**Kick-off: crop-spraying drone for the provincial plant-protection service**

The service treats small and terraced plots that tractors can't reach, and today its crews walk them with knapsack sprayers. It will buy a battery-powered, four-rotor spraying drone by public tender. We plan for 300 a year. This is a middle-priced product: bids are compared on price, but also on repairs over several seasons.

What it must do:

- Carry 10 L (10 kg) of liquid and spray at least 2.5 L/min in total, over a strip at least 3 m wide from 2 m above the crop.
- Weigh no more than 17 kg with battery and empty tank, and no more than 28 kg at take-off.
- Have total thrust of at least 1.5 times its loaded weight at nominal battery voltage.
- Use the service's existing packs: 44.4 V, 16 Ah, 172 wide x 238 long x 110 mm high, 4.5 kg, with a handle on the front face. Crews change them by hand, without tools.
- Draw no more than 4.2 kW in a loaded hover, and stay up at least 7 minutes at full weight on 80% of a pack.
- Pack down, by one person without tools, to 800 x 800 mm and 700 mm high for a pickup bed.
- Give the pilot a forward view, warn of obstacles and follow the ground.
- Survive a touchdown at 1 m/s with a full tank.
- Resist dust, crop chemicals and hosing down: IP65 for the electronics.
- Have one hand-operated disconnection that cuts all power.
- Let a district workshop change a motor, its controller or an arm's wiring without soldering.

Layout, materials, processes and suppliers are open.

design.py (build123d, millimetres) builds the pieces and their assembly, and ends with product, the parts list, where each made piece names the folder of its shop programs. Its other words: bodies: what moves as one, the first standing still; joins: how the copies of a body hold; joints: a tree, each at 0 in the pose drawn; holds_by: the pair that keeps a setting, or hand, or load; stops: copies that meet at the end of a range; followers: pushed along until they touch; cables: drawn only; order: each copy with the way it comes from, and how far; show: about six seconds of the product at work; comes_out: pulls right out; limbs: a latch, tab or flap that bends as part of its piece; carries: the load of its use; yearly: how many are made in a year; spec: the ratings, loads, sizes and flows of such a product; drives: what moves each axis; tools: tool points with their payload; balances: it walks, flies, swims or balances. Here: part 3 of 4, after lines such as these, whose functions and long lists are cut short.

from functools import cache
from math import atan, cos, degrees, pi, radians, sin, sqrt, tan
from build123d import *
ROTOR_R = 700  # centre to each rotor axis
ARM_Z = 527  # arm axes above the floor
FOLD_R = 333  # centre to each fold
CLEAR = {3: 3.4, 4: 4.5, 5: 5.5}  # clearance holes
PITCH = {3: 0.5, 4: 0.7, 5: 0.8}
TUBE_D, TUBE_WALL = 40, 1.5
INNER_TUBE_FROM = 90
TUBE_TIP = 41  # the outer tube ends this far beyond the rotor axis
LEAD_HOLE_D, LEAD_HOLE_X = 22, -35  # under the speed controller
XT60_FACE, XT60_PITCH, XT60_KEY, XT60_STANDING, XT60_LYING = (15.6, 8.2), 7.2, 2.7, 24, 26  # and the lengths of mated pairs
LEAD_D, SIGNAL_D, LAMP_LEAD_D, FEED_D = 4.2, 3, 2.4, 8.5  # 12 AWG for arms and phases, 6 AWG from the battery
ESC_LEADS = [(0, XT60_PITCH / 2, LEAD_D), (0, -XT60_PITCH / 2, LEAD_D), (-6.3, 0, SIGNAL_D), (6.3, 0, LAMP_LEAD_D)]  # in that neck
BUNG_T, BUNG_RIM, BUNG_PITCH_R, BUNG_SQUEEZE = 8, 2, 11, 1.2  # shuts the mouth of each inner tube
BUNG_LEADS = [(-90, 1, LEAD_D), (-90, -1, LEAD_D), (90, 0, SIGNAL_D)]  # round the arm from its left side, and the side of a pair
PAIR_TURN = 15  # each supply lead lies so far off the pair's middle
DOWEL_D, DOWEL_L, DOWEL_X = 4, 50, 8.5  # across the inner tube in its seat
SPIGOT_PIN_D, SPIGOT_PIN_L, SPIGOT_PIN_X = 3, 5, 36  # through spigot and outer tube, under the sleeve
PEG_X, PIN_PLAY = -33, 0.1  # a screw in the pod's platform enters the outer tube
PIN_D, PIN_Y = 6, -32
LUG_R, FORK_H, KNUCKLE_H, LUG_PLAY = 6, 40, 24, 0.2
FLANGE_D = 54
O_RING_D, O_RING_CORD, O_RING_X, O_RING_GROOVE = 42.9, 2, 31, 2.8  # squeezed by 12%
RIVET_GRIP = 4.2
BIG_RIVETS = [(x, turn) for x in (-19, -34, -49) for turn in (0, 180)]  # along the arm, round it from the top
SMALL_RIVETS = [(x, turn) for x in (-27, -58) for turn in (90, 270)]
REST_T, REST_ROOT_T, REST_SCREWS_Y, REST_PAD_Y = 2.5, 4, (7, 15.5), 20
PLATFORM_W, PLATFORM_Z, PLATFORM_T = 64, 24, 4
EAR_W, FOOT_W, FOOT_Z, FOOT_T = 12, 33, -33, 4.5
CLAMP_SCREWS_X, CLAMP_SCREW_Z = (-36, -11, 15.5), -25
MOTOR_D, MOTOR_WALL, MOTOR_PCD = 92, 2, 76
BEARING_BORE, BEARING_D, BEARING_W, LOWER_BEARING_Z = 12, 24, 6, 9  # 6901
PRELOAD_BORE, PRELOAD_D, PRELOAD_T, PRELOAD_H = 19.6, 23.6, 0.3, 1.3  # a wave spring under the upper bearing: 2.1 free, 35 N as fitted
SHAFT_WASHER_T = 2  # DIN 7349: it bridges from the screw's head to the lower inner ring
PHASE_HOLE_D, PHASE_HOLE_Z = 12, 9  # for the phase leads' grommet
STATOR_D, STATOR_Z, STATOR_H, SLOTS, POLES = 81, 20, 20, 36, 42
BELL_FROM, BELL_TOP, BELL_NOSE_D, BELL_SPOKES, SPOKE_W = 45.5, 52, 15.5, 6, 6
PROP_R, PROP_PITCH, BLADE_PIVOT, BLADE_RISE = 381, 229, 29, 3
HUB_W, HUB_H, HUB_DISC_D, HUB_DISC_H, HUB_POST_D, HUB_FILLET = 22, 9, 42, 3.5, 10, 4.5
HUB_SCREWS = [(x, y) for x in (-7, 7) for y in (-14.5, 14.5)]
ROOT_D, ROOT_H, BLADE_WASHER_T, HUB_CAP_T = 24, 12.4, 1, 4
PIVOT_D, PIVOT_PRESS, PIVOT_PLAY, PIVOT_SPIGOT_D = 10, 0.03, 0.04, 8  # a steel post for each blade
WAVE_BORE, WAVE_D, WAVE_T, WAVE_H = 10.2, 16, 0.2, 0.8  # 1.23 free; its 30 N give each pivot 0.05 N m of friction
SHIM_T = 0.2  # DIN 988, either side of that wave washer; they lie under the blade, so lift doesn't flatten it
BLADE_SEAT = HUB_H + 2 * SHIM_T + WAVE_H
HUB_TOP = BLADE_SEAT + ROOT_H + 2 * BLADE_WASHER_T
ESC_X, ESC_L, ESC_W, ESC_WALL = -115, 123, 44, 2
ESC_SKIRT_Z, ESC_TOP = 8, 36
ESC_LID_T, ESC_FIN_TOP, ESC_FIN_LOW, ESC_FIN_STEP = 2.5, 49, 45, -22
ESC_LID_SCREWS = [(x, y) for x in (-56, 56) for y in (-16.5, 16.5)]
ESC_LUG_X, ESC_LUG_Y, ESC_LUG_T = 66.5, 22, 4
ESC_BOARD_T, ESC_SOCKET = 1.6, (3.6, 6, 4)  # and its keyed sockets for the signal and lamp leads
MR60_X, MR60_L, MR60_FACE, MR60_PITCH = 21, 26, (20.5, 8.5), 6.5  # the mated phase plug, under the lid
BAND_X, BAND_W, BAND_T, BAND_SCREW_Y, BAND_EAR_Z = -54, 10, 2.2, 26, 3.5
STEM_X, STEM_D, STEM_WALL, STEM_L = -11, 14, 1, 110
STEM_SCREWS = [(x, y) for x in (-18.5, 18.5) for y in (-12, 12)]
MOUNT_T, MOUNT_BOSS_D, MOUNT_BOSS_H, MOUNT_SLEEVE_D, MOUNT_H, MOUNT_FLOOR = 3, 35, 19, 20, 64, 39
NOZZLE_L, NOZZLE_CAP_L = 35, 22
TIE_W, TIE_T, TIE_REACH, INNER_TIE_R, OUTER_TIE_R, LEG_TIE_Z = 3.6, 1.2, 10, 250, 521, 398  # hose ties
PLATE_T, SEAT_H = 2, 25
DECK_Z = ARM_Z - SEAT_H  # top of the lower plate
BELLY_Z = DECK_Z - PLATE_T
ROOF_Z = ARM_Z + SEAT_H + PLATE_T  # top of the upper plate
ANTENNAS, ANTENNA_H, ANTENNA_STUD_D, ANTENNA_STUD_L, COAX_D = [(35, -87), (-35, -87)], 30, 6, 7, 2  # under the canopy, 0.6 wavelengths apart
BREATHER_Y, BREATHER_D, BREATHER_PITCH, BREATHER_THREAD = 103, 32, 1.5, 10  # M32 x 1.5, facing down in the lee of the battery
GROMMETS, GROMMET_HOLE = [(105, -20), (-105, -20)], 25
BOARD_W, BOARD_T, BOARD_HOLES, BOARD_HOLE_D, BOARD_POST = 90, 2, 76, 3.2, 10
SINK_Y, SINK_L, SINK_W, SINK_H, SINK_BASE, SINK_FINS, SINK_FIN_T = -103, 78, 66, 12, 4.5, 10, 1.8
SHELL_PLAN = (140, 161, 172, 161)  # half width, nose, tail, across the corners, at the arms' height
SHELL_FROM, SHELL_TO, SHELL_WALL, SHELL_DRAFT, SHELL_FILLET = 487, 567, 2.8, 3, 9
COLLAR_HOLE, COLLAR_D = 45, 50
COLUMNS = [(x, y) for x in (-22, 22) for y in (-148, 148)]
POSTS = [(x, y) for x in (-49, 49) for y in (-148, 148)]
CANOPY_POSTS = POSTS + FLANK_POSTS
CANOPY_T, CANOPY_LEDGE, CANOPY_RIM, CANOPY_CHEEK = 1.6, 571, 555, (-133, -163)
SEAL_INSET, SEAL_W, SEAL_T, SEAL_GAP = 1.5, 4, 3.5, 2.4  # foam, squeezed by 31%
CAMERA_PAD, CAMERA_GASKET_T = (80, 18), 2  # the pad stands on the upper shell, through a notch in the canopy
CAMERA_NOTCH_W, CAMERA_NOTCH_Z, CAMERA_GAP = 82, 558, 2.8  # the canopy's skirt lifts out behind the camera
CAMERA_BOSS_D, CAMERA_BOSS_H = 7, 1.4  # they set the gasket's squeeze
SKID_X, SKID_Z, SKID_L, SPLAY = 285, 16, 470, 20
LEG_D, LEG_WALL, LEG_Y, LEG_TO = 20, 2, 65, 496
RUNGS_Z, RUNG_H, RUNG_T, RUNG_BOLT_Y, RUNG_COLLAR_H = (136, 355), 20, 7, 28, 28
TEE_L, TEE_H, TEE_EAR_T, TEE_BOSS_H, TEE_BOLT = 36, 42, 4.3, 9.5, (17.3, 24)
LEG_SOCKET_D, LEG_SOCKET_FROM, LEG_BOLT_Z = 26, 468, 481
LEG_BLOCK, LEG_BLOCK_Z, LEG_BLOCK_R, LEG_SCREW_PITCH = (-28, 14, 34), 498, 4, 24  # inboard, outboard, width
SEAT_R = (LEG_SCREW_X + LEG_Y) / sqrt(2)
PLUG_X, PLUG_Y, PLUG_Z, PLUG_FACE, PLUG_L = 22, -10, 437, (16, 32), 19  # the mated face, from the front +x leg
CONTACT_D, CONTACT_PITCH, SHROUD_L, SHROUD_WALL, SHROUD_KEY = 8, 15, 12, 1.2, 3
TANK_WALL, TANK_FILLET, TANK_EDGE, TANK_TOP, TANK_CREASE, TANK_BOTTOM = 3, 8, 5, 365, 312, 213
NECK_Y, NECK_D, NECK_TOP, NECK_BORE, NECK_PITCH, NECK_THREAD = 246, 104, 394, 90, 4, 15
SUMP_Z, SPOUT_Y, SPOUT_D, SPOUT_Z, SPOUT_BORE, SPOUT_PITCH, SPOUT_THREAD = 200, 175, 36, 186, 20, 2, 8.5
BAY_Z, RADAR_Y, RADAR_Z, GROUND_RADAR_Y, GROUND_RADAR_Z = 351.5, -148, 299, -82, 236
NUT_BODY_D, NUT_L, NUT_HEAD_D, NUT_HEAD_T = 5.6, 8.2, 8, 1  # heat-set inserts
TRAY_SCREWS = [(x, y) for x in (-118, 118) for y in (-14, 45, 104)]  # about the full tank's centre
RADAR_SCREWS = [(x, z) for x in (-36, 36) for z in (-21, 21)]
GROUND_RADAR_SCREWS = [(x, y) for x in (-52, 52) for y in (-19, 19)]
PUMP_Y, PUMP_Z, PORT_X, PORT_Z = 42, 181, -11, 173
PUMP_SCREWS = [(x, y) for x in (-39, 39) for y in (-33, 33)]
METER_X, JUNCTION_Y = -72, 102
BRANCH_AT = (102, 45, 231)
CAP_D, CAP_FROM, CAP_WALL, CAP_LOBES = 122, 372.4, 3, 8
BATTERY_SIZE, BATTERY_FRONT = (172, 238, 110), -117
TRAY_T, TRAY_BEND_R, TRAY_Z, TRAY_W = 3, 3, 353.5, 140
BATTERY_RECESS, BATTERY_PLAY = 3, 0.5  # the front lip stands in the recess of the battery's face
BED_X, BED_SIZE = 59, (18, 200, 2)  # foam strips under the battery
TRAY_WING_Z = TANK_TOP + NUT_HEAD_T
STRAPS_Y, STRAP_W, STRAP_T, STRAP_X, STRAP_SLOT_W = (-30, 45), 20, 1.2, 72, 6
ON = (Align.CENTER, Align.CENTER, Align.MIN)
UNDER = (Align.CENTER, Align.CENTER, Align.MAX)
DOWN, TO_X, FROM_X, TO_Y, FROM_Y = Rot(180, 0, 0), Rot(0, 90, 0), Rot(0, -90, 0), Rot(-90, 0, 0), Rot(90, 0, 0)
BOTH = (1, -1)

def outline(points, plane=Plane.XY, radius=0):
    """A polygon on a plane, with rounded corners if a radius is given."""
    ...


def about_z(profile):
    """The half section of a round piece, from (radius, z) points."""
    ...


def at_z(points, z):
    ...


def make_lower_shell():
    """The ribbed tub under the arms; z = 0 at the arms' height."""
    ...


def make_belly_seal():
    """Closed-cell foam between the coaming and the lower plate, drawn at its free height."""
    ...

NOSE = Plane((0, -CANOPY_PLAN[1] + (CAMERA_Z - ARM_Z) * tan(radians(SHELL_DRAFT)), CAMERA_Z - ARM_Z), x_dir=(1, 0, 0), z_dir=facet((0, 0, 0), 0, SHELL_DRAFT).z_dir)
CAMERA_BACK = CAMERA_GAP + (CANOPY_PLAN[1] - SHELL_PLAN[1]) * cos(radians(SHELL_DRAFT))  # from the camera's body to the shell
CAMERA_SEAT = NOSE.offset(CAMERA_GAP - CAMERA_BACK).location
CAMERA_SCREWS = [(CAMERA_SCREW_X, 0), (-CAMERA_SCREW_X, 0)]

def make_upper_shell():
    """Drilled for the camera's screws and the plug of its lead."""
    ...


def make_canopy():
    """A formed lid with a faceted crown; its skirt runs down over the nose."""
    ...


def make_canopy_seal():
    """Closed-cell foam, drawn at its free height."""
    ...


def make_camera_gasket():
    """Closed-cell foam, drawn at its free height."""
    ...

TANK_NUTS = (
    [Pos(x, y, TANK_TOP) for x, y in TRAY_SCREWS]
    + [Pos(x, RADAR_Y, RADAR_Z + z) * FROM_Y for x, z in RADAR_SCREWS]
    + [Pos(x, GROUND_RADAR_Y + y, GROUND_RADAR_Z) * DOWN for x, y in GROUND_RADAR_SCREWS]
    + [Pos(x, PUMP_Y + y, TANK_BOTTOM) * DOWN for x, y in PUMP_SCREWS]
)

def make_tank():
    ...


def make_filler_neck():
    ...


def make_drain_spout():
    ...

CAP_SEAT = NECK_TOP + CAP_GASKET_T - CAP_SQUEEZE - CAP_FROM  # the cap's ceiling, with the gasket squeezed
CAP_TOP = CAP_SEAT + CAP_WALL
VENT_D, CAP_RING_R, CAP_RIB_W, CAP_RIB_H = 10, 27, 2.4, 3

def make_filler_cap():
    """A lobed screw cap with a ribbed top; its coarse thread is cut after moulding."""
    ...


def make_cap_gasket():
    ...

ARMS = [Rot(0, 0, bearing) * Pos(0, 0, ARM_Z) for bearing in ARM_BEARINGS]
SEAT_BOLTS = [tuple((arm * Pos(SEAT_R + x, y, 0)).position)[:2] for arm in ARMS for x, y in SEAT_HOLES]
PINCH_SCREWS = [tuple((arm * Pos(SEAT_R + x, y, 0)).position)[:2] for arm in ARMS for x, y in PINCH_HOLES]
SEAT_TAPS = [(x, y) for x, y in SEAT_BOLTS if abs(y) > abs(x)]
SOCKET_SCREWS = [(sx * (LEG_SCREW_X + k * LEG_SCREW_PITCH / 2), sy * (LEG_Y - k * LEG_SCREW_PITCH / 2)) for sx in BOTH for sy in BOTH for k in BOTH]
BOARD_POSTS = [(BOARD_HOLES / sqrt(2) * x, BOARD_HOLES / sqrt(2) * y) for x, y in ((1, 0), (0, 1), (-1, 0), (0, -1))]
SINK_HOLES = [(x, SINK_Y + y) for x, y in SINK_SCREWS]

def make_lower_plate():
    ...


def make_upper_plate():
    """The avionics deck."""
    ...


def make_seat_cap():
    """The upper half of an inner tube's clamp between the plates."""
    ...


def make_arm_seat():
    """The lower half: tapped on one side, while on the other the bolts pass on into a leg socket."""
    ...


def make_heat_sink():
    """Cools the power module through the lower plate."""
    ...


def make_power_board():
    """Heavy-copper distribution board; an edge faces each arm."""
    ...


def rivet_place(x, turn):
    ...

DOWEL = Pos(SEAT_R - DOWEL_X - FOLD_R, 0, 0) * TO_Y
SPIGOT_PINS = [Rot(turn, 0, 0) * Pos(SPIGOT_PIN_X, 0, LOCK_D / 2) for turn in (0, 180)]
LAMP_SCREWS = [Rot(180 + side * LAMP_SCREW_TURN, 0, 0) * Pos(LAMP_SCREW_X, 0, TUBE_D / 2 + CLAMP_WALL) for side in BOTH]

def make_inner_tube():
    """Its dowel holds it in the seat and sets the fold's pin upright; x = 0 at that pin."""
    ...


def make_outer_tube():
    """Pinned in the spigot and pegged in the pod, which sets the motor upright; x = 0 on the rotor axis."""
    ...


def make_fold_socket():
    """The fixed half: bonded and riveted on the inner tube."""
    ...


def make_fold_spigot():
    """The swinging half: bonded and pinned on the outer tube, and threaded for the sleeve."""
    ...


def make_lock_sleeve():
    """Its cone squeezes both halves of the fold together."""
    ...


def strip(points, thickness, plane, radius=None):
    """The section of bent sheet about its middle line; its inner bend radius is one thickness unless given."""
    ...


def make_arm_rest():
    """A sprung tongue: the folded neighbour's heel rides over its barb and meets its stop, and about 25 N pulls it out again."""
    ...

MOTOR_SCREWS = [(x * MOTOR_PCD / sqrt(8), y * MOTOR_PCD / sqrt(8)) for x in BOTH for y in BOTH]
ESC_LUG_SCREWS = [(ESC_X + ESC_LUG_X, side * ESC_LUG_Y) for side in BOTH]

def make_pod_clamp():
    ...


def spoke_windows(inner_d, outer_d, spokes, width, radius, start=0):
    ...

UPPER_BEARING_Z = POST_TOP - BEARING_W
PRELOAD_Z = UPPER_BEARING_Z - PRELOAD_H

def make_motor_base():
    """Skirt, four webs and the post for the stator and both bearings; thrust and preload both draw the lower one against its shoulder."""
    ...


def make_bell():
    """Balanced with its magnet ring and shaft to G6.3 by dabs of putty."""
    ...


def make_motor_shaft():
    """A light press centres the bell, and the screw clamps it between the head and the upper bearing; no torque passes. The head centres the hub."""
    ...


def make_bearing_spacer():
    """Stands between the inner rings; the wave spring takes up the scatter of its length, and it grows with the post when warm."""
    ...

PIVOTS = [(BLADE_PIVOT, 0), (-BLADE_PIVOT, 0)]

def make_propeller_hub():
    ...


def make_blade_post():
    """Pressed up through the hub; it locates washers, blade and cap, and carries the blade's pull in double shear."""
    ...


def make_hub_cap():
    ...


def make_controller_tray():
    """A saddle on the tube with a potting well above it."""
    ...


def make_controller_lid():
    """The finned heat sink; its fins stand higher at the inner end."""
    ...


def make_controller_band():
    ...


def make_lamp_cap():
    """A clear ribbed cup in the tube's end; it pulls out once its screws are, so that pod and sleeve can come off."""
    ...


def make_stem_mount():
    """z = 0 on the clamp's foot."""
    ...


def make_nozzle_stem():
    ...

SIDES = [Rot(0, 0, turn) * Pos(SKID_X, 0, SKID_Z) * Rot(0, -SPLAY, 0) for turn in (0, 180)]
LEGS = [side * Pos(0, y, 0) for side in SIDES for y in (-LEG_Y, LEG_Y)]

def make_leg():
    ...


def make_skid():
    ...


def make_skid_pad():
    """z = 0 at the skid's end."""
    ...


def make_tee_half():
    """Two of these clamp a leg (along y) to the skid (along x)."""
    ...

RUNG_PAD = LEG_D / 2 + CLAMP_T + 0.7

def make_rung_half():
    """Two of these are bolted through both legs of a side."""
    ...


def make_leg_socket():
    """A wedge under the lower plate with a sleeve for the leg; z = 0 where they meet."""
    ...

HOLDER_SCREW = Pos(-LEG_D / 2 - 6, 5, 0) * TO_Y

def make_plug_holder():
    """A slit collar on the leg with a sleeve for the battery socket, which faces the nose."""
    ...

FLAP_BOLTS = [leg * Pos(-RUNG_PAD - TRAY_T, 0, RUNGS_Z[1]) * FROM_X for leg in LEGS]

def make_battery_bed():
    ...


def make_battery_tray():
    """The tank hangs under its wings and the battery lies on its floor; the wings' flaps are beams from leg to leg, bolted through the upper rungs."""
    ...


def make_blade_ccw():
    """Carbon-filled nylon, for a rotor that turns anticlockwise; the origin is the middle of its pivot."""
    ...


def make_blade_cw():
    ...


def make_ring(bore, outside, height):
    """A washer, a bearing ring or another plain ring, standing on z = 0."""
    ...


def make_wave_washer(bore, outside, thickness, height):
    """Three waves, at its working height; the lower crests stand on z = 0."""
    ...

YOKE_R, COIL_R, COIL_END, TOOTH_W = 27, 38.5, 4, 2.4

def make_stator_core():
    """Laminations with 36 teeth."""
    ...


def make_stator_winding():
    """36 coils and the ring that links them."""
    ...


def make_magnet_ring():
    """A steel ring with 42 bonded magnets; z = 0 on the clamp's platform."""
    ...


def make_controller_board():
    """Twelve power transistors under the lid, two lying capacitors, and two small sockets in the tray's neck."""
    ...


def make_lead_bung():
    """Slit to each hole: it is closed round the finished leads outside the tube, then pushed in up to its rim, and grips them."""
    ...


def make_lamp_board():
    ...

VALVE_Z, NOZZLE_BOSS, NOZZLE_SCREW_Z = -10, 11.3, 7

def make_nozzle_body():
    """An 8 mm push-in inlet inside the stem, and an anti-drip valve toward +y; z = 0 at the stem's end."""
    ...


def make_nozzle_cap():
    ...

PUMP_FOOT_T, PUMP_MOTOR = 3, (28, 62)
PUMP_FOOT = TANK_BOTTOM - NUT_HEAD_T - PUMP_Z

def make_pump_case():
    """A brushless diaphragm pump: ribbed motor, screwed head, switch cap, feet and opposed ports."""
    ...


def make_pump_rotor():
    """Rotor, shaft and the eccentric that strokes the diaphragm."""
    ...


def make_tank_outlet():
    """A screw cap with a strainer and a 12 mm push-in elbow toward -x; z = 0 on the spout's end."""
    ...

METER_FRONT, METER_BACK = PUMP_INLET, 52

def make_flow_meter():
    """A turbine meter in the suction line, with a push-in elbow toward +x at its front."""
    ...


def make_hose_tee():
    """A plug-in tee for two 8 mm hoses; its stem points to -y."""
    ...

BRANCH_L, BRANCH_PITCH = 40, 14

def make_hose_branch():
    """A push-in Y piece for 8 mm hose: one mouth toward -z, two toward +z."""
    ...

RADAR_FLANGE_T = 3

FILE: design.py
def make_forward_radar():
    """z = 0 on its flange; y is up."""
    with BuildPart() as radar:
        with BuildSketch():
            RectangleRounded(64, 60, 4)
            with Locations((0, 21), (0, -21)):
                SlotCenterToCenter(72, 10)
            with Locations(*RADAR_SCREWS):
                Circle(CLEAR[4] / 2, mode=Mode.SUBTRACT)
        extrude(amount=RADAR_FLANGE_T)
        with BuildSketch():
            RectangleRounded(64, 60, 4)
        extrude(amount=25)
        chamfer(radar.edges().group_by(Axis.Z)[-1], 1.5)
        for side in BOTH:  # a rib down each cheek
            extrude(outline([(side * 32, 0), (side * 38, 0), (side * 38, RADAR_FLANGE_T), (side * 32, 20)], Plane.XZ), 3, both=True)
        with Locations(Pos(0, 30, 15) * TO_Y):  # an elbow gland toward -x
            Cylinder(4.5, 9, align=ON)
        with Locations(Pos(0, 34.5, 15) * FROM_X):
            Cylinder(3.8, 12, align=ON)
    return radar.part


def make_ground_radar():
    with BuildPart() as radar:
        with BuildSketch():
            RectangleRounded(114, 52, 5)
            with Locations(*GROUND_RADAR_SCREWS):
                Circle(CLEAR[4] / 2, mode=Mode.SUBTRACT)
        extrude(amount=RADAR_FLANGE_T)
        with BuildSketch():
            RectangleRounded(95, 52, 5)
        extrude(amount=21)
        chamfer(radar.edges().group_by(Axis.Z)[-1], 2)
        with Locations(Pos(0, 26, 10) * TO_Y):  # gland and cover screws
            Cylinder(4.5, 5, align=ON)
            with Locations((32, 0), (-32, 0)):
                Cone(3, 2.4, 2, align=ON)
    return radar.part


CAMERA_DEPTH, CAMERA_LAMP_X = 25, 33


def make_camera():
    """The pilot's camera between two lamps; z = 0 on the back of its body."""
    with BuildPart() as camera:
        with BuildSketch():
            SlotOverall(102, 39)
        extrude(amount=CAMERA_DEPTH, taper=2)
        fillet(camera.edges().group_by(Axis.Z)[-1], 2)
        with BuildSketch(Plane.XY.offset(2)):
            RectangleRounded(46, 42, 4)
        extrude(amount=CAMERA_DEPTH - 3)
        with Locations((0, 0, CAMERA_DEPTH)):
            Cone(12.5, 11, 6, align=ON)
            with Locations((0, 0, 6)):
                Cone(5, 8.5, 3, align=UNDER, mode=Mode.SUBTRACT)
            with Locations((CAMERA_LAMP_X, 0), (-CAMERA_LAMP_X, 0)):
                Cylinder(9, 3, align=UNDER, mode=Mode.SUBTRACT)
        with BuildSketch():
            RectangleRounded(*CAMERA_PAD, 3)
        extrude(amount=CAMERA_BOSS_H - CAMERA_BACK)
        with Locations(*at_z(CAMERA_SCREWS, -CAMERA_BACK)):
            Cylinder(CAMERA_BOSS_D / 2, CAMERA_BOSS_H, align=ON)
            Cylinder(1.5, CAMERA_BACK, align=ON, mode=Mode.SUBTRACT)
    return camera.part


def make_camera_lens():
    with BuildPart() as lens:
        Cylinder(9, 3.5, align=ON)
        fillet(lens.edges().group_by(Axis.Z)[-1], 1.5)
    return lens.part


PANEL_SIZE, PANEL_Z, PANEL_X = (72, 24), 33, -6


def make_battery():
    """A cased 12-cell pack; the origin is the middle of its front face."""
    w, length, h = BATTERY_SIZE
    with BuildPart() as battery:
        with BuildSketch(Plane.XZ):
            RectangleRounded(w, h, 6)
        extrude(amount=-length)
        chamfer(battery.edges().group_by(Axis.Y)[0] + battery.edges().group_by(Axis.Y)[-1], 4)
        with Locations((PANEL_X, 0, 0)):
            Box(104, 2 * BATTERY_RECESS, h, mode=Mode.SUBTRACT)
        with Locations(*[(side * w / 2, length / 2 + 5, 0) for side in BOTH]):
            Box(2, length - 70, h - 30, mode=Mode.SUBTRACT)
        with Locations((w / 2, 20, 0)):
            Box(14, 28, 34)  # lead outlet
        extrude(strip([(6 - w / 2, 2), (6 - w / 2, -9), (-48, -17), (48, -17), (w / 2 - 6, -9), (w / 2 - 6, 2)], 2.5, Plane.XY), 12, both=True)  # handle
    return battery.part

def make_battery_panel():
    """A membrane panel with the switch and four charge lamps."""
    with BuildPart() as panel:
        with BuildSketch():
            RectangleRounded(*PANEL_SIZE, 2)
            with Locations((0, PANEL_SIZE[1] / 2 + 8)):
                Circle(12, mode=Mode.SUBTRACT)
        extrude(amount=0.8)
        with Locations((-18, 0)):
            Cylinder(7, 1.5, align=ON)
        with Locations(*[(x, -2) for x in (2, 11, 20, 29)]):
            Cylinder(1.8, 1.3, align=ON)
    return panel.part


def make_battery_strap():
    """A hook-and-loop strap round the battery and through the tray's floor; z = 0 under the tray."""
    w, _, h = BATTERY_SIZE
    with BuildPart() as strap:
        with BuildSketch(Plane.XZ) as section:
            for grow, mode in ((STRAP_T, Mode.ADD), (0, Mode.SUBTRACT)):
                with Locations((0, TRAY_T + BED_SIZE[2] + h / 2)):
                    RectangleRounded(w + 2 * grow, h + 2 * grow, 6 + grow, mode=mode)
                with Locations((0, h / 2)):
                    Rectangle(2 * (STRAP_X + grow), h + 2 * grow, mode=mode)
        extrude(section.sketch, STRAP_W / 2, both=True)
    return strap.part


CONTACTS = [(0, CONTACT_PITCH / 2), (0, -CONTACT_PITCH / 2)]


def plug_nose(play=0):
    """Two corners are cut off, so that it mates one way round only."""
    w, h = (size / 2 - SHROUD_WALL - play for size in PLUG_FACE)
    return outline([(-w, -h), (w, -h), (w, h - SHROUD_KEY), (w - SHROUD_KEY, h), (SHROUD_KEY - w, h), (-w, h - SHROUD_KEY)], radius=1.5)


def make_power_socket():
    """The craft's half of the anti-spark connector: its pins are dead when unplugged, and lie in a shroud; z = 0 at its mouth."""
    with BuildPart() as socket:
        with BuildSketch():
            RectangleRounded(*PLUG_FACE, 3)
        extrude(amount=-PLUG_L)
        extrude(plug_nose(), -SHROUD_L, mode=Mode.SUBTRACT)
        with Locations(*at_z(CONTACTS, -SHROUD_L)):
            Cylinder(CONTACT_D / 2, SHROUD_L - 1, align=ON)
    return socket.part


def make_power_plug():
    """The battery's half: its live contacts are sleeves, sunk in an insulating nose; its leads leave at the side."""
    with BuildPart() as plug:
        with BuildSketch():
            RectangleRounded(*PLUG_FACE, 3)
        extrude(amount=PLUG_L - 3)
        extrude(plug_nose(0.1), 0.2 - SHROUD_L)
        with Locations(*CONTACTS):
            Cylinder(CONTACT_D / 2, SHROUD_L, align=UNDER, mode=Mode.SUBTRACT)
        with Locations(*at_z(CONTACTS, PLUG_L - 3)):
            Cylinder(CONTACT_D / 2, 4, mode=Mode.SUBTRACT)
    return plug.part


def keyed_face(width, height, plane):
    """The section of an XT60 or MR60 shell, whose cut corner lets it mate one way round only."""
    w, h = width / 2, height / 2
    return outline([(-w, -h), (w, -h), (w, h - XT60_KEY), (w - XT60_KEY, h), (-w, h)], plane)


def lying_pair(face, start, length):
    """A mated socket and plug, lying on a board with the plug toward +x."""
    with BuildPart() as pair:
        extrude(Pos(start, 0, face[1] / 2) * keyed_face(*face, Plane.YZ), length)
        with Locations((start + length - 9, 0, face[1])):
            Box(0.6, face[0], 0.8, mode=Mode.SUBTRACT)
    return pair.part


def make_arm_connector():
    """The XT60 pair at the hull's end of an arm's leads."""
    return lying_pair(XT60_FACE, -16, XT60_LYING)


def make_phase_connector():
    """The MR60 pair between a controller and its motor."""
    return lying_pair(MR60_FACE, 0, MR60_L)


def make_pod_connector():
    """The XT60 pair at the controller's end, hanging under its board; the plug stands clear of the tray's neck."""
    with BuildPart() as pair:
        extrude(keyed_face(*XT60_FACE, Plane.XY.rotated((0, 0, 90))), -XT60_STANDING)
        with Locations((XT60_FACE[1] / 2, 0, 8 - XT60_STANDING)):
            Box(0.8, XT60_FACE[0], 0.6, mode=Mode.SUBTRACT)
    return pair.part


def make_module(width, length, height, sockets):
    """A cased avionics board on foam tape, with keyed sockets in both ends."""
    with BuildPart() as module:
        with BuildSketch():
            RectangleRounded(width, length, 4)
        extrude(amount=height)
        chamfer(module.edges().group_by(Axis.Z)[-1], 1.5)
        with Locations((0, 0, height / 2)):
            with GridLocations(width / (sockets + 0.6), length, sockets, 2):
                Box(width / (sockets + 2), 5, 4.5)
    return module.part


RADIO_SIZE, RADIO_JACKS_Y, RADIO_JACK_Z, RADIO_JACK_L = (50, 62, 22), (-16, -4), 12, 4


def make_radio():
    """The radio and video link, with its fan under a spoked guard and two antenna jacks toward -x."""
    with BuildPart() as radio:
        add(make_module(*RADIO_SIZE, 3))
        extrude(Pos(0, 0, RADIO_SIZE[2]) * spoke_windows(14, 38, 7, 2, 1), -4, mode=Mode.SUBTRACT)
        with Locations(*[Pos(-RADIO_SIZE[0] / 2, y, RADIO_JACK_Z) * FROM_X for y in RADIO_JACKS_Y]):
            Cylinder(2, RADIO_JACK_L, align=ON)
    return radio.part


def make_antenna():
    """A quarter-wave stub, with the deck as its ground plane; its coax leaves through the stud."""
    with BuildPart() as antenna:
        revolve(about_z([(0, -ANTENNA_STUD_L), (ANTENNA_STUD_D / 2, -ANTENNA_STUD_L), (ANTENNA_STUD_D / 2, 0), (6, 0), (6, 5), (4.5, 7), (4, ANTENNA_H), (0, ANTENNA_H)]), Axis.Z)
        fillet(antenna.edges().group_by(Axis.Z)[-1], 3)
    return antenna.part


BREATHER_HEAD, BREATHER_BORE = (41, 11), 26


def make_breather():
    """Keeps the hull and its barometer at the outside pressure: air passes six windows and a membrane that stops spray; z = 0 on its seal."""
    across, high = BREATHER_HEAD
    with BuildPart() as breather:
        add(hex_socket(across, 0, high))
        Cylinder(BREATHER_D / 2, BREATHER_THREAD, align=ON)
        Cylinder(BREATHER_BORE / 2, BREATHER_THREAD, align=ON, mode=Mode.SUBTRACT)
        with Locations((0, 0, -1)):  # the room under the membrane
            Cylinder(BREATHER_BORE / 2, high - 3, align=UNDER, mode=Mode.SUBTRACT)
        with Locations((0, 0, 3.5 - high)):
            with PolarLocations(across / 2, 6, 30):
                Box(across - BREATHER_BORE + 4, 8, 3, mode=Mode.SUBTRACT)
    return breather.part


def make_satellite_receiver():
    """Antenna and compass in one puck, under the canopy."""
    with BuildPart() as puck:
        Cylinder(25, 14, align=ON)
        fillet(puck.edges().group_by(Axis.Z)[-1], 5)
    return puck.part


def make_vent():
    """A rubber plug with a barb behind the cap's top; it lets air in as the tank drains."""
    with BuildPart() as vent:
        revolve(about_z([(1, -CAP_WALL - 3), (VENT_D / 2 - 0.5, -CAP_WALL - 3), (VENT_D / 2 + 0.8, -CAP_WALL - 0.1), (VENT_D / 2 + 0.15, -CAP_WALL - 0.1), (VENT_D / 2 + 0.15, 0), (9, 0), (9, 2.5), (7.5, 4), (1, 4)]), Axis.Z)
    return vent.part


def make_grommet(bore, hole, outside, panel, lip):
    with BuildPart() as grommet:
        edge = [(bore / 2, panel / 2 + lip), (outside / 2 - 1, panel / 2 + lip), (outside / 2, panel / 2 + lip - 1), (outside / 2, panel / 2), (hole / 2, panel / 2)]
        revolve(about_z(edge + [(r, -z) for r, z in edge[::-1]]), Axis.Z)
    return grommet.part


def make_hose_tie(d):
    """A double-loop tie: tight on a tube, and loose on the hose toward +x, which slides as the arm folds."""
    with BuildPart() as tie:
        for x, r in ((0, d / 2), (d / 2 + TIE_REACH, 4.3)):
            with Locations((x, 0, -TIE_W / 2)):
                add(make_ring(2 * r, 2 * (r + TIE_T), TIE_W))
        with Locations((d / 2 + (TIE_REACH - 4.3) / 2, 0)):
            Box(TIE_REACH - 4.5, 6.4, 6.2)
    return tie.part


def make_o_ring():
    with BuildPart() as ring:
        Torus((O_RING_D + O_RING_CORD) / 2, O_RING_CORD / 2)
    return ring.part


# Fasteners: the origin is the face that bears, and the shank points to -z


def hex_socket(across, top, depth):
    with BuildPart() as key:
        with BuildSketch(Plane.XY.offset(top)):
            RegularPolygon(across / 2, 6, major_radius=False)
        extrude(amount=-depth)
    return key.part


def shank(d, length):
    return [(0, -length), (0.38 * d, -length), (d / 2, 0.12 * d - length), (d / 2, 0)]


def make_cap_screw(d, length):
    """ISO 4762."""
    head, key = {3: (5.5, 2.5), 4: (7, 3), 5: (8.5, 4)}[d]
    with BuildPart() as screw:
        revolve(about_z(shank(d, length) + [(head / 2, 0), (head / 2, 0.9 * d), (0.45 * head, d), (0, d)]), Axis.Z)
        add(hex_socket(key, d, 0.55 * d), mode=Mode.SUBTRACT)
    return screw.part


def make_button_screw(d, length):
    """ISO 7380."""
    head, high = 1.9 * d, 0.55 * d
    with BuildPart() as screw:
        revolve(about_z(shank(d, length) + [(head / 2, 0), (head / 2, 0.15 * high), (0.45 * head, 0.4 * high), (0.33 * head, 0.76 * high), (0.2 * head, high), (0, high)]), Axis.Z)
        add(hex_socket({3: 2, 4: 2.5, 5: 3}[d], high, 0.6 * high), mode=Mode.SUBTRACT)
    return screw.part


def make_flanged_screw(d, length):
    """ISO 7380-2."""
    with BuildPart() as screw:
        add(make_button_screw(d, length))
        Cylinder(1.18 * d, 0.2 * d, align=ON)
    return screw.part


def make_dowel(d, length):
    """ISO 2338, standing on z = 0."""
    with BuildPart() as dowel:
        Cylinder(d / 2, length, align=ON)
        chamfer(dowel.edges().filter_by(GeomType.CIRCLE), 0.1 * d)
    return dowel.part


def make_tapping_screw(length):
    with BuildPart() as screw:
        revolve(about_z([(0, -length), (0.3, -length), (1.45, 2.3 - length), (1.45, 0), (2.75, 0), (2.75, 1.4), (1.8, 2.4), (0, 2.4)]), Axis.Z)
        with Locations((0, 0, 2.4)):
            Box(2.8, 0.7, 2.4, mode=Mode.SUBTRACT)
            Box(0.7, 2.8, 2.4, mode=Mode.SUBTRACT)
    return screw.part


def make_shoulder_screw(d, length, thread, head, high):
    """An M5 thread under a ground shoulder."""
    with BuildPart() as screw:
        r = d / 2 - 0.015
        revolve(about_z([(0, -length - thread), (2, -length - thread), (2.5, 0.5 - length - thread), (2.5, -length), (r, -length), (r, 0), (head / 2, 0), (head / 2, high - 0.6), (head / 2 - 0.6, high), (0, high)]), Axis.Z)
        add(hex_socket(d / 2, high, 2.2), mode=Mode.SUBTRACT)
    return screw.part


def make_lock_nut(d):
    """ISO 10511, standing on z = 0."""
    across, metal, high = {3: (5.5, 2.4, 4), 4: (7, 3.2, 5), 5: (8, 4.7, 6.2)}[d]
    with BuildPart() as nut:
        add(hex_socket(across, metal, metal))
        with Locations((0, 0, metal)):
            Cone(0.47 * across, 0.4 * across, high - metal, align=ON)
        Cylinder(d / 2, high, align=ON, mode=Mode.SUBTRACT)
    return nut.part


def make_thin_nut(d, across, high):
    """Standing on z = 0."""
    with BuildPart() as nut:
        add(hex_socket(across, high, high))
        Cylinder(d / 2, high, align=ON, mode=Mode.SUBTRACT)
    return nut.part


def make_blind_rivet(d):
    back = -RIVET_GRIP
    with BuildPart() as rivet:
        revolve(about_z([(d / 4, 0.4 * d), (0.65 * d, 0.3 * d), (d, 0.12 * d), (d, 0), (d / 2, 0), (d / 2, back), (0.7 * d, back - 0.15 * d), (0.7 * d, back - 0.4 * d), (0.5 * d, back - 0.8 * d), (0, back - 0.8 * d), (0, 0), (d / 4, 0)]), Axis.Z)
    return rivet.part


def make_tank_nut():
    """A headed M4 insert, melted into its pocket; its knurls, 6.3 across, aren't drawn."""
    with BuildPart() as nut:
        Cylinder(NUT_BODY_D / 2, NUT_L, align=UNDER)
        chamfer(nut.edges().group_by(Axis.Z)[0], 0.3)
        Cylinder(NUT_HEAD_D / 2, NUT_HEAD_T, align=ON)
        Cylinder(2, 2 * NUT_L, mode=Mode.SUBTRACT)
    return nut.part


def make_standoff():
    with BuildPart() as post:
        Cylinder(3.25, BOARD_POST, align=ON)
        chamfer(post.edges().filter_by(GeomType.CIRCLE), 0.44)
        with BuildSketch():
            RegularPolygon(2.75, 6, major_radius=False, rotation=30)
        extrude(amount=BOARD_POST, mode=Mode.INTERSECT)
        Cylinder(1.5, BOARD_POST, align=ON, mode=Mode.SUBTRACT)
    return post.part


# Where the pieces stand

HERE = Location()
FOLDS = [arm * Pos(FOLD_R, 0, 0) for arm in ARMS]
PODS = [arm * Pos(ROTOR_R, 0, 0) for arm in ARMS]
CONTROLLERS = [pod * Pos(ESC_X, 0, 0) for pod in PODS]
MOTORS = [pod * Pos(0, 0, PLATFORM_Z) for pod in PODS]
BELLS = [motor * Rot(0, 0, 90) for motor in MOTORS]
HUBS = [bell * Pos(0, 0, BELL_TOP) for bell in BELLS]
BLADES = [[hub * Rot(0, 0, turn) * Pos(BLADE_PIVOT, 0, BLADE_SEAT + BLADE_WASHER_T + ROOT_H / 2) for turn in (0, 180)] for hub in HUBS]
LAMPS = [pod * Pos(TUBE_TIP, 0, 0) * TO_X for pod in PODS]
STEMS = [pod * Pos(STEM_X, 0, FOOT_Z) for pod in PODS]
NOZZLES = [Pos((stem * Pos(0, 0, -MOUNT_FLOOR - STEM_L)).position) * Rot(0, 0, 180 * (stem.position.Y < 0)) for stem in STEMS]  # valves face fore and aft
HALVES = (Rot(0, 0, 90) * Rot(90, 0, 0), Rot(0, 0, -90) * Rot(90, 0, 0))  # the outer and the inner half shell
LEG_TIES = [leg * Pos(0, 0, LEG_TIE_Z) * Rot(0, 0, 45 * (-1) ** k) for k, leg in enumerate(LEGS)]
RUNGS = [side * Pos(0, 0, z) for side in SIDES for z in RUNGS_Z]
BODY = Pos(0, 0, ARM_Z)
BOARD = Pos(0, 0, DECK_Z + BOARD_POST) * Rot(0, 0, 45)
CAMERA = BODY * NOSE.location * Pos(0, 0, CAMERA_GAP)
HOLDER = LEGS[0] * Pos(0, 0, PLUG_Z)
PLUG = HOLDER * Pos(PLUG_X, PLUG_Y, 0) * FROM_Y
PUMP = Pos(0, PUMP_Y, PUMP_Z)
METER = Pos(METER_X, PUMP_Y, PORT_Z)
OUTLET = Pos(0, SPOUT_Y, SPOUT_Z) * Rot(0, 0, 40)
CAP = Pos(0, NECK_Y, CAP_FROM)
RADAR = Pos(0, RADAR_Y - NUT_HEAD_T, RADAR_Z) * FROM_Y
GROUND_RADAR = Pos(0, GROUND_RADAR_Y, GROUND_RADAR_Z - NUT_HEAD_T) * DOWN
FLANKS = [Pos(side * BRANCH_AT[0], *BRANCH_AT[1:]) * Rot(0, side * 40, 0) for side in BOTH]
BATTERY = Pos(0, BATTERY_FRONT, TRAY_Z + TRAY_T + BED_SIZE[2] + BATTERY_SIZE[2] / 2)
LINK_L = PORT_X - METER_X - 12
RADIO_X, HUB_BOX_X, RECEIVER_Y = 86, -86, 102  # on the deck

if __name__ == "__main__":
    m3x6, m3x8, m3x16 = (make_button_screw(3, length) for length in (6, 8, 16))
    m4x12, m4x20, m4x35 = (make_button_screw(4, length) for length in (12, 20, 35))
    cap3x10, cap3x12, cap4x10 = make_cap_screw(3, 10), make_cap_screw(3, 12), make_cap_screw(4, 10)
    nut3, nut4, nut5 = (make_lock_nut(d) for d in (3, 4, 5))
    tapping, long_tapping = make_tapping_screw(9.5), make_tapping_screw(13)
    inner_ring, outer_ring = make_ring(BEARING_BORE, 15.8, BEARING_W), make_ring(16.4, BEARING_D, BEARING_W)

    def copies(piece, frames, *places):
        return [frame * place * piece for frame in frames for place in places or [HERE]]

    def spots(points, z, turn=HERE):
        return [Pos(x, y, z) * turn for x, y in points]

    assembly = Compound(children=[
        Pos(0, 0, BELLY_Z) * make_lower_plate(),  # Lower plate-1
        Pos(0, 0, ROOF_Z - PLATE_T) * make_upper_plate(),  # Upper plate-1
        *copies(make_arm_seat(), [arm * Pos(SEAT_R, 0, 0) * Rot(0, 0, 180 * k) * DOWN for k, arm in enumerate(ARMS)]),  # Arm seat
        *copies(make_seat_cap(), ARMS, Pos(SEAT_R, 0, 0)),  # Seat cap
        *copies(make_cap_screw(4, 35), spots(PINCH_SCREWS, ARM_Z + SEAT_H)),  # Pinch screw
        *copies(m4x12, spots(SEAT_TAPS, BELLY_Z, DOWN)),  # Seat screw
        *copies(make_cap_screw(4, 40), spots(SEAT_TAPS, ROOF_Z)),  # Seat cap screw
        *copies(make_cap_screw(4, 65), spots([p for p in SEAT_BOLTS if p not in SEAT_TAPS], ROOF_Z)),  # Seat bolt
        BODY * make_lower_shell(),  # Lower shell-1
        *copies(tapping, spots(POSTS, DECK_Z)),  # Lower shell screw
        BODY * make_upper_shell(),  # Upper shell-1
        *copies(tapping, spots(COLUMNS, ARM_Z + SHELL_WALL)),  # Upper shell screw
        Pos(0, 0, BELLY_Z - SEAL_GAP) * make_belly_seal(),  # Belly seal-1
        Pos(0, 0, SHELL_TO) * make_canopy_seal(),  # Canopy seal-1
        BODY * make_canopy(),  # Canopy-1
        *copies(make_ring(3.2, 7, 0.5), spots(CANOPY_POSTS, CANOPY_LEDGE)),  # Canopy washer
        *copies(tapping, spots(CANOPY_POSTS, CANOPY_LEDGE + 0.5)),  # Canopy screw
        BODY * CAMERA_SEAT * make_camera_gasket(),  # Camera gasket-1
        CAMERA * make_camera(),  # Camera-1
        *copies(make_camera_lens(), [CAMERA], *spots([(CAMERA_LAMP_X, 0), (-CAMERA_LAMP_X, 0)], CAMERA_DEPTH - 3)),  # Camera lamp
        *copies(m3x8, [CAMERA], *spots(CAMERA_SCREWS, -CAMERA_BACK - SHELL_WALL, DOWN)),  # Camera screw
        *copies(make_grommet(19, GROMMET_HOLE, 27.4, PLATE_T, 2), spots(GROMMETS, BELLY_Z + PLATE_T / 2)),  # Cable grommet
        Pos(0, BREATHER_Y, BELLY_Z) * make_breather(),  # Hull breather-1
        Pos(0, BREATHER_Y, DECK_Z) * make_thin_nut(BREATHER_D, 41, 6),  # Breather nut-1
        Pos(0, SINK_Y, BELLY_Z) * DOWN * make_heat_sink(),  # Heat sink-1
        *copies(m3x6, spots(SINK_HOLES, DECK_Z)),  # Heat sink screw
        Pos(0, SINK_Y, BELLY_Z) * make_module(50, 40, 20, 2),  # Power module-1
        *copies(make_standoff(), spots(BOARD_POSTS, DECK_Z)),  # Board post
        BOARD * make_power_board(),  # Power board-1
        *copies(m3x6, [*spots(BOARD_POSTS, BELLY_Z, DOWN), *spots(BOARD_POSTS, DECK_Z + BOARD_POST + BOARD_T)]),  # Board screw
        *copies(make_arm_connector(), ARMS, Pos(BOARD_W / 2, 0, BOARD_POST + BOARD_T - SEAT_H)),  # Arm connector
        Pos(0, 0, ROOF_Z) * make_module(46, 72, 19, 4),  # Flight controller-1
        Pos(RADIO_X, 0, ROOF_Z) * make_radio(),  # Radio-1
        *copies(make_antenna(), spots(ANTENNAS, ROOF_Z)),  # Antenna
        *copies(make_thin_nut(ANTENNA_STUD_D, 10, 3), spots(ANTENNAS, ROOF_Z - PLATE_T, DOWN)),  # Antenna nut
        Pos(HUB_BOX_X, 0, ROOF_Z) * make_module(46, 56, 14, 3),  # Bus hub-1
        Pos(0, RECEIVER_Y, ROOF_Z) * make_satellite_receiver(),  # Satellite receiver-1
        *copies(make_inner_tube(), FOLDS),  # Inner tube
        *copies(make_lead_bung(), ARMS, Pos(INNER_TUBE_FROM, 0, 0)),  # Lead bung
        *copies(make_dowel(DOWEL_D, DOWEL_L), FOLDS, DOWEL * Pos(0, 0, -DOWEL_L / 2)),  # Arm dowel
        *copies(make_grommet(TUBE_D, COLLAR_HOLE, COLLAR_D, 4, 2.5), ARMS, Pos(SHELL_PLAN[3] - 1.8, 0, 0) * TO_X),  # Arm collar
        *copies(make_fold_socket(), FOLDS),  # Fold socket
        *copies(make_blind_rivet(4), FOLDS, *[rivet_place(*r) for r in BIG_RIVETS]),  # Socket rivet
        *copies(make_blind_rivet(3), FOLDS, *[rivet_place(*r) for r in SMALL_RIVETS]),  # Side rivet
        *copies(make_arm_rest(), FOLDS, Pos(0, 0, -FLANGE_D / 2)),  # Arm rest
        *copies(m3x8, FOLDS, *[Pos(0, y, -FLANGE_D / 2 - REST_ROOT_T) * DOWN for y in REST_SCREWS_Y]),  # Arm rest screw
        *copies(make_shoulder_screw(PIN_D, FORK_H, 9.5, 10, 4.5), FOLDS, Pos(0, PIN_Y, FORK_H / 2)),  # Fold pin
        *copies(nut5, FOLDS, Pos(0, PIN_Y, -FORK_H / 2) * DOWN),  # Fold pin nut
        *copies(make_fold_spigot(), FOLDS),  # Fold spigot
        *copies(make_o_ring(), FOLDS, Pos(O_RING_X, 0, 0) * TO_X),  # Fold O-ring
        *copies(make_lock_sleeve(), FOLDS),  # Lock sleeve
        *copies(make_outer_tube(), PODS),  # Outer tube
        *copies(make_dowel(SPIGOT_PIN_D, SPIGOT_PIN_L), FOLDS, *[pin * Pos(0, 0, -SPIGOT_PIN_L - 0.2) for pin in SPIGOT_PINS]),  # Spigot pin
        *copies(make_pod_clamp(), PODS),  # Pod clamp
        *copies(make_cap_screw(3, 6), PODS, Pos(PEG_X, 0, PLATFORM_Z)),  # Peg screw
        *copies(cap3x12, PODS, *[Pos(x, EAR_W / 2, CLAMP_SCREW_Z) * TO_Y for x in CLAMP_SCREWS_X]),  # Clamp screw
        *copies(make_controller_tray(), CONTROLLERS),  # Controller tray
        *copies(m3x8, PODS, *spots(ESC_LUG_SCREWS, PLATFORM_Z + ESC_LUG_T)),  # Controller screw
        *copies(make_controller_band(), CONTROLLERS, Pos(BAND_X, 0, 0)),  # Controller band
        *copies(long_tapping, CONTROLLERS, *spots([(BAND_X, BAND_SCREW_Y), (BAND_X, -BAND_SCREW_Y)], BAND_EAR_Z, DOWN)),  # Band screw
        *copies(make_controller_board(), CONTROLLERS, Pos(0, 0, PLATFORM_Z)),  # Speed controller
        *copies(make_pod_connector(), CONTROLLERS, Pos(LEAD_HOLE_X, 0, PLATFORM_Z)),  # Pod connector
        *copies(make_phase_connector(), CONTROLLERS, Pos(MR60_X, 0, PLATFORM_Z + ESC_BOARD_T)),  # Phase connector
        *copies(make_controller_lid(), CONTROLLERS, Pos(0, 0, ESC_TOP)),  # Controller lid
        *copies(tapping, CONTROLLERS, *spots(ESC_LID_SCREWS, ESC_TOP + ESC_LID_T)),  # Lid screw
        *copies(make_lamp_cap(), LAMPS),  # Lamp cap
        *copies(make_lamp_board(), LAMPS),  # Lamp board
        *copies(tapping, PODS, *LAMP_SCREWS),  # Lamp screw
        *copies(make_stem_mount(), STEMS),  # Stem mount
        *copies(m3x8, STEMS, *spots(STEM_SCREWS, -MOUNT_T, DOWN)),  # Stem screw
        *copies(make_nozzle_stem(), STEMS, Pos(0, 0, -MOUNT_FLOOR)),  # Nozzle stem
        *copies(make_nozzle_body(), NOZZLES),  # Nozzle body
        *copies(make_nozzle_cap(), NOZZLES, Pos(0, 0, -NOZZLE_L)),  # Nozzle cap
        *copies(make_button_screw(3, 5), NOZZLES, Pos(0, STEM_D / 2 + 5, NOZZLE_SCREW_Z) * TO_Y),  # Nozzle screw
        *copies(make_motor_base(), MOTORS),  # Motor base
        *copies(make_grommet(9.6, PHASE_HOLE_D, 14.4, 2.4, 1.2), MOTORS, Pos(MOTOR_WALL / 2 + 0.2 - MOTOR_D / 2, 0, PHASE_HOLE_Z) * TO_X),  # Phase grommet
        *copies(cap4x10, MOTORS, *spots(MOTOR_SCREWS, -PLATFORM_T, DOWN)),  # Motor screw
        *copies(make_stator_core(), MOTORS, Pos(0, 0, STATOR_Z)),  # Stator core
        *copies(make_stator_winding(), MOTORS, Pos(0, 0, STATOR_Z)),  # Stator winding
        *copies(make_wave_washer(PRELOAD_BORE, PRELOAD_D, PRELOAD_T, PRELOAD_H), MOTORS, Pos(0, 0, PRELOAD_Z)),  # Bearing spring
        *copies(outer_ring, MOTORS, Pos(0, 0, UPPER_BEARING_Z), Pos(0, 0, LOWER_BEARING_Z)),  # Bearing outer ring
        *copies(inner_ring, MOTORS, Pos(0, 0, UPPER_BEARING_Z), Pos(0, 0, LOWER_BEARING_Z)),  # Bearing inner ring
        *copies(make_bearing_spacer(), MOTORS, Pos(0, 0, LOWER_BEARING_Z + BEARING_W)),  # Bearing spacer
        *copies(make_motor_shaft(), MOTORS),  # Motor shaft
        *copies(make_ring(5.3, 15, SHAFT_WASHER_T), MOTORS, Pos(0, 0, LOWER_BEARING_Z - SHAFT_WASHER_T)),  # Shaft washer
        *copies(make_cap_screw(5, 12), MOTORS, Pos(0, 0, LOWER_BEARING_Z - SHAFT_WASHER_T) * DOWN),  # Shaft screw
        *copies(make_bell(), BELLS),  # Bell
        *copies(make_magnet_ring(), BELLS),  # Magnet ring
        *copies(make_propeller_hub(), HUBS),  # Propeller hub
        *copies(make_blade_post(), HUBS, *spots(PIVOTS, 0)),  # Blade post
        *copies(cap3x10, HUBS, *spots(HUB_SCREWS, HUB_DISC_H)),  # Hub screw
        *copies(make_blade_cw(), BLADES[0] + BLADES[2]),  # Clockwise blade
        *copies(make_blade_ccw(), BLADES[1] + BLADES[3]),  # Anticlockwise blade
        *copies(make_ring(PIVOT_D + 0.2, HUB_W, BLADE_WASHER_T), HUBS, *spots(PIVOTS, BLADE_SEAT), *spots(PIVOTS, HUB_TOP - BLADE_WASHER_T)),  # Blade washer
        *copies(make_wave_washer(WAVE_BORE, WAVE_D, WAVE_T, WAVE_H), HUBS, *spots(PIVOTS, HUB_H + SHIM_T)),  # Wave washer
        *copies(make_ring(PIVOT_D, WAVE_D, SHIM_T), HUBS, *spots(PIVOTS, HUB_H), *spots(PIVOTS, BLADE_SEAT - SHIM_T)),  # Pivot shim
        *copies(make_hub_cap(), HUBS, Pos(0, 0, HUB_TOP)),  # Hub cap
        *copies(make_flanged_screw(5, 12), HUBS, *spots(PIVOTS, HUB_TOP + HUB_CAP_T)),  # Blade bolt
        *copies(m4x12, HUBS, Pos(0, 0, HUB_TOP + HUB_CAP_T)),  # Hub cap screw
        *copies(make_skid(), SIDES),  # Skid
        *copies(make_skid_pad(), SIDES, Pos(0, -SKID_L / 2, 0) * FROM_Y, Pos(0, SKID_L / 2, 0) * TO_Y),  # Skid pad
        *copies(make_leg(), LEGS),  # Leg
        *copies(make_tee_half(), LEGS, *HALVES),  # Tee half
        *copies(long_tapping, LEGS, *[half * Pos(*TEE_BOLT, TEE_EAR_T) for half in HALVES]),  # Tee screw
        *copies(make_rung_half(), RUNGS, *HALVES),  # Rung half
        *copies(m4x35, RUNGS[::2], *[Pos(-RUNG_PAD, side * LEG_Y, 0) * FROM_X for side in BOTH]),  # Rung bolt
        *copies(nut4, RUNGS, *[Pos(RUNG_PAD, side * LEG_Y, 0) * TO_X for side in BOTH]),  # Rung nut

        *copies(m4x20, RUNGS, *[Pos(RUNG_T, side * RUNG_BOLT_Y, 0) * TO_X for side in BOTH]),  # Bar screw
        *copies(make_flanged_screw(4, 40), FLAP_BOLTS),  # Tray bolt
        *copies(nut4, RUNGS, *[Pos(-RUNG_T, side * RUNG_BOLT_Y, 0) * FROM_X for side in BOTH]),  # Bar nut
        *copies(make_leg_socket(), LEGS, Pos(0, 0, LEG_BLOCK_Z)),  # Leg socket
        *copies(m4x35, LEGS, Pos(LEG_SOCKET_D / 2, 0, LEG_BOLT_Z) * TO_X),  # Leg bolt
        *copies(nut4, LEGS, Pos(-LEG_SOCKET_D / 2, 0, LEG_BOLT_Z) * FROM_X),  # Leg nut
        *copies(m4x12, spots(SOCKET_SCREWS, DECK_Z)),  # Socket screw
        HOLDER * make_plug_holder(),  # Plug holder-1
        HOLDER * HOLDER_SCREW * m3x16,  # Holder screw-1
        HOLDER * HOLDER_SCREW * Pos(0, 0, -10) * DOWN * nut3,  # Holder nut-1
        PLUG * make_power_socket(),  # Power socket-1
        PLUG * make_power_plug(),  # Power plug-1
        HERE * make_battery_tray(),  # Battery tray-1
        *copies(make_battery_bed(), spots([(BED_X, 0), (-BED_X, 0)], TRAY_Z + TRAY_T)),  # Battery bed
        BATTERY * make_battery(),  # Battery-1
        *copies(make_battery_panel(), [BATTERY * Pos(PANEL_X, BATTERY_RECESS, side * PANEL_Z) * FROM_Y for side in BOTH]),  # Battery panel
        *copies(make_battery_strap(), [Pos(0, y, TRAY_Z) for y in STRAPS_Y]),  # Battery strap
        HERE * make_tank(),  # Tank-1
        Pos(0, NECK_Y, TANK_TOP) * make_filler_neck(),  # Filler neck-1
        Pos(0, SPOUT_Y, SUMP_Z) * DOWN * make_drain_spout(),  # Drain spout-1
        *copies(make_tank_nut(), TANK_NUTS),  # Tank nut
        *copies(m4x12, spots(TRAY_SCREWS, TRAY_WING_Z + TRAY_T)),  # Tank screw
        CAP * make_filler_cap(),  # Filler cap-1
        CAP * Pos(0, 0, CAP_SEAT) * make_cap_gasket(),  # Cap gasket-1
        CAP * Pos(0, 0, CAP_TOP) * make_vent(),  # Cap vent-1
        OUTLET * make_tank_outlet(),  # Tank outlet-1
        PUMP * make_pump_case(),  # Pump case-1
        PUMP * make_pump_rotor(),  # Pump rotor-1
        *copies(m4x12, [PUMP], *spots(PUMP_SCREWS, PUMP_FOOT - PUMP_FOOT_T, DOWN)),  # Pump screw
        METER * Pos(6, METER_FRONT, 0) * TO_X * make_ring(9, 12, LINK_L),  # Suction link-1
        METER * make_flow_meter(),  # Flow meter-1
        Pos(PORT_X, JUNCTION_Y, PORT_Z) * make_hose_tee(),  # Hose tee-1
        *copies(make_hose_branch(), FLANKS),  # Hose branch
        *copies(make_hose_tie(TUBE_D), ARMS, Pos(INNER_TIE_R, 0, 0) * TO_X, Pos(OUTER_TIE_R, 0, 0) * TO_X),  # Arm tie
        *copies(make_hose_tie(LEG_D), LEG_TIES),  # Leg tie
        RADAR * make_forward_radar(),  # Forward radar-1
        GROUND_RADAR * make_ground_radar(),  # Ground radar-1
        *copies(m4x12, [RADAR], *spots(RADAR_SCREWS, RADAR_FLANGE_T)),  # Radar screw
        *copies(m4x12, [GROUND_RADAR], *spots(GROUND_RADAR_SCREWS, RADAR_FLANGE_T)),  # Ground radar screw
    ])


# The product

UP, BELOW = [0, 0, 1], [0, 0, -1]
FOUR = (1, 2, 3, 4)
RED, BLACK, HOSE = "red rubber", "black rubber", "clear"
ANODISED, NYLON, CARBON, MILKY = "#1b1b1d anodised", "#1e1e20 plastic", "#26272a plastic", "#dcdcdc plastic"


def names(piece, k=1, count=1):
    """The k-th set of count copies of a piece."""
    return [f"{piece}-{(k - 1) * count + n + 1}" for n in range(count)]


def each(k, counts):
    return [name for piece, count in counts.items() for name in names(piece, k, count)]


def at(frame, x=0, y=0, z=0):
    return [round(v, 3) for v in (frame * Pos(x, y, z)).position]


def way(frame, x=0, y=0, z=0):
    return [round(v, 6) for v in (frame * Pos(x, y, z)).position - frame.position]


def put(parts, direction=None, travel=30):
    step = {"put": [parts] if isinstance(parts, str) else parts}
    return {**step, "from": direction, "travel": travel} if direction else step


def group(name, steps, direction, travel):
    return [{"group": name, "steps": steps}, put("@" + name, direction, travel)]


def blade(k, n):
    return f"{'Clockwise' if k % 2 else 'Anticlockwise'} blade-{(k - 1) // 2 * 2 + n}"


def made(material, finish, folder, **more):
    return {"folder": folder, "material": material, "finish": finish, **more}


def unit(name, grams, finish=NYLON, material="plastic", **more):
    return {"bought": name, "grams": grams, "finish": finish, "material": material, **more}


def thread(male, d, start, end, pitch=None):
    return {"male": male, "d": d, "pitch": pitch or PITCH[d], "from": list(start), "to": list(end)}


def standard(size, finish="blackened steel"):
    return {"bought": size, "finish": finish}


def run(d, finish, *stretches):
    """A cable or hose through stretches of (body, frame, points)."""
    stops = [(body, Vector(at(frame, *point))) for body, frame, points in stretches for point in points]
    heading = lambda k: sum(((b[1] - a[1]).normalized() for a, b in zip(stops[max(k - 1, 0):k + 1], stops[max(k - 1, 0) + 1:k + 2])), Vector()).normalized()
    return {"d": d, "finish": finish, "through": [[body, list(point), [round(v, 3) for v in heading(k)]] for k, (body, point) in enumerate(stops)]}


def fixed(points, frame=HERE):
    return ("frame", frame, points)


COIL_FROM, COIL_TO, COIL_RADIUS, BUNDLE_R = 130, 215, 12.5, 2.4
CONDUIT_D, CONDUIT_FROM, LEAD_BEND = 12, 238, 13
PAIR_TWISTS = [(-28, 25), (-19, 100), (-9, 172), (-2, 180), (8, 180), (14, 195), (23, 270), (31, 340)]  # from the tube's mouth


def round_arm(x, r, turn):
    return (x, r * cos(radians(turn)), r * sin(radians(turn)))


def twisted(middle, offset):
    """One lead of a twisted pair, round a middle line of (x, y, z, twist); without twist it lies offset along y."""
    points = [Vector(point[:3]) for point in middle]
    ways = [b - a for a, b in zip(points[:1] + points, points[1:] + points[-1:])]
    return [tuple(point + Vector(0, offset, 0).rotate(Axis((0, 0, 0), along), twist)) for point, along, (*_, twist) in zip(points, ways, middle)]


def inner_lead(turn, side):
    """Through the bung and past the dowel, with a half twist either side; then two loose turns that hold 90 mm of lead, of which the fold draws out 76."""
    _, y, z = round_arm(0, BUNG_PITCH_R, turn + side * PAIR_TURN)
    twists = PAIR_TWISTS if side else PAIR_TWISTS[2:]
    straight = twisted([(INNER_TUBE_FROM + x, 0, z, twist) for x, twist in twists], y)
    coil = [round_arm(COIL_FROM + (COIL_TO - COIL_FROM) * n / 12 - side * LEAD_D / 2, COIL_RADIUS - 3 * (n == 12), turn + side * PAIR_TURN / 3 + 60 * n) for n in range(1, 13)]
    return straight + coil + [bundled(x, turn, side) for x in (CONDUIT_FROM, FOLD_R - 15)]


def bundled(x, turn, side):
    return round_arm(x, BUNDLE_R, turn + 60 * side)


def up_to(x, y, low, high):
    """A lead turns up from the outer tube into its plug."""
    return [(x - LEAD_BEND, y, low), (x - 0.3 * LEAD_BEND, y, low + 0.3 * LEAD_BEND), (x, y, high)]


def arm_cables(k):
    arm, outer, hole = ARMS[k - 1], f"arm {k}", ROTOR_R + ESC_X + LEAD_HOLE_X
    sx, sy = (1 if v > 0 else -1 for v in at(arm, 1)[:2])
    stem, leg_y, hang = ROTOR_R + STEM_X, sy * 42, -TUBE_D / 2 - TIE_REACH
    plug, socket, sleeved = BOARD_POST + BOARD_T + XT60_FACE[1] / 2 - SEAT_H, PLATFORM_Z - ESC_SOCKET[2], (FOLD_R + 32, hole - 65, hole - 55)
    starts = [[fixed([(55, y, plug)], arm)] for _, y, _ in ESC_LEADS[:2]]
    starts.append([fixed([(sx * 15, sy * 38.5, ROOF_Z + 9.5), (sx * 15, sy * 53, ROOF_Z + 9), (sx * 15, sy * 65, ROOF_Z - 1), (sx * 24, sy * 64, ROOF_Z - 16)]), fixed([(72, sx * sy * 6, 10)], arm)])
    ends = [(PLATFORM_Z - XT60_STANDING - LEAD_BEND, PLATFORM_Z - XT60_STANDING)] * 2 + [(BUNDLE_R, socket)]
    cables = [
        run(d, colour, *start, fixed(inner_lead(turn, side), arm), (outer, arm, [*[bundled(x, turn, side) for x in sleeved], *up_to(hole + dx, y, *end)]))
        for colour, start, end, (turn, side, d), (dx, y, _) in zip((RED, BLACK, BLACK), starts, ends, BUNG_LEADS, ESC_LEADS)
    ]
    # A slit 12 x 9 polyurethane sleeve, closed round the leads and taped, guards them across the fold and pushes them back into the inner tube as the arm opens
    cables.append(run(CONDUIT_D, BLACK, fixed([(CONDUIT_FROM, 0, 0), (FOLD_R - 15, 0, 0)], arm), (outer, arm, [(x, 0, 0) for x in sleeved])))
    lamp = hole + ESC_LEADS[3][0]
    cables.append(run(LAMP_LEAD_D, BLACK, (outer, arm, [(lamp, 0, socket), (lamp, 0, 13), (lamp + 5, 0, 4), (lamp + 20, 0, 0), (ROTOR_R, 0, 0), (ROTOR_R + TUBE_TIP - 1.6, 0, 0)])))
    for turn, pin, reach in ((30, 1, 35), (150, -1, 35), (270, 0, 28.5)):  # the phases pass their grommet in a trefoil
        _, y, z = round_arm(0, LEAD_D / sqrt(3), turn)
        z += PHASE_HOLE_Z
        cables.append(run(LEAD_D, BLACK, (outer, MOTORS[k - 1], [
            (ESC_X + MR60_X + MR60_L, pin * MR60_PITCH, ESC_BOARD_T + MR60_FACE[1] / 2), (ESC_X + 59, 1.4 * y, z - 0.7),
            (-MOTOR_D / 2 - 2, y, z), (3 - MOTOR_D / 2, y, z), (-reach - 2.5, 1.4 * y, z + 2), (-reach, 2 * y, STATOR_Z - COIL_END)])))
    cables.append(run(
        8, HOSE, fixed([(0, sy * BRANCH_PITCH / 2, BRANCH_L / 2 - 8), (0, sy * BRANCH_PITCH / 2, BRANCH_L / 2 + 12)], FLANKS[sx < 0]),
        fixed([(sx * 155, 27 + sy * 17, 286), (sx * 184, 10 + sy * 32, 322), (sx * 185, leg_y, 356)]),
        fixed([(LEG_D / 2 + TIE_REACH, 0, z) for z in (-5, 5)], LEG_TIES[k - 1]),
        fixed([(161, -45, 413), (171, -37, 435), (160, -41, 462)] if k == 1 else [(sx * 148, leg_y, 452)]),  # the first passes outside the battery's leads
        fixed([(sx * 143, sy * 58, 478), (sx * 145, sy * 98, 490)]),
        fixed([(215, sx * sy * -8, -31), (INNER_TIE_R - 5, 0, hang), (INNER_TIE_R + 5, 0, hang), (315, -12, -31)], arm),
        (outer, arm, [(365, -12, -31), (430, -5, -31), (OUTER_TIE_R - 5, 0, hang), (OUTER_TIE_R + 5, 0, hang), (622, 0, -31), (650, 0, -45), (661, 0, -80), (stem - 12, 0, -113), (stem - 1.5, 0, -136), (stem, 0, -160), (stem, 0, FOOT_Z - MOUNT_FLOOR - STEM_L - 6)])))
    return cables
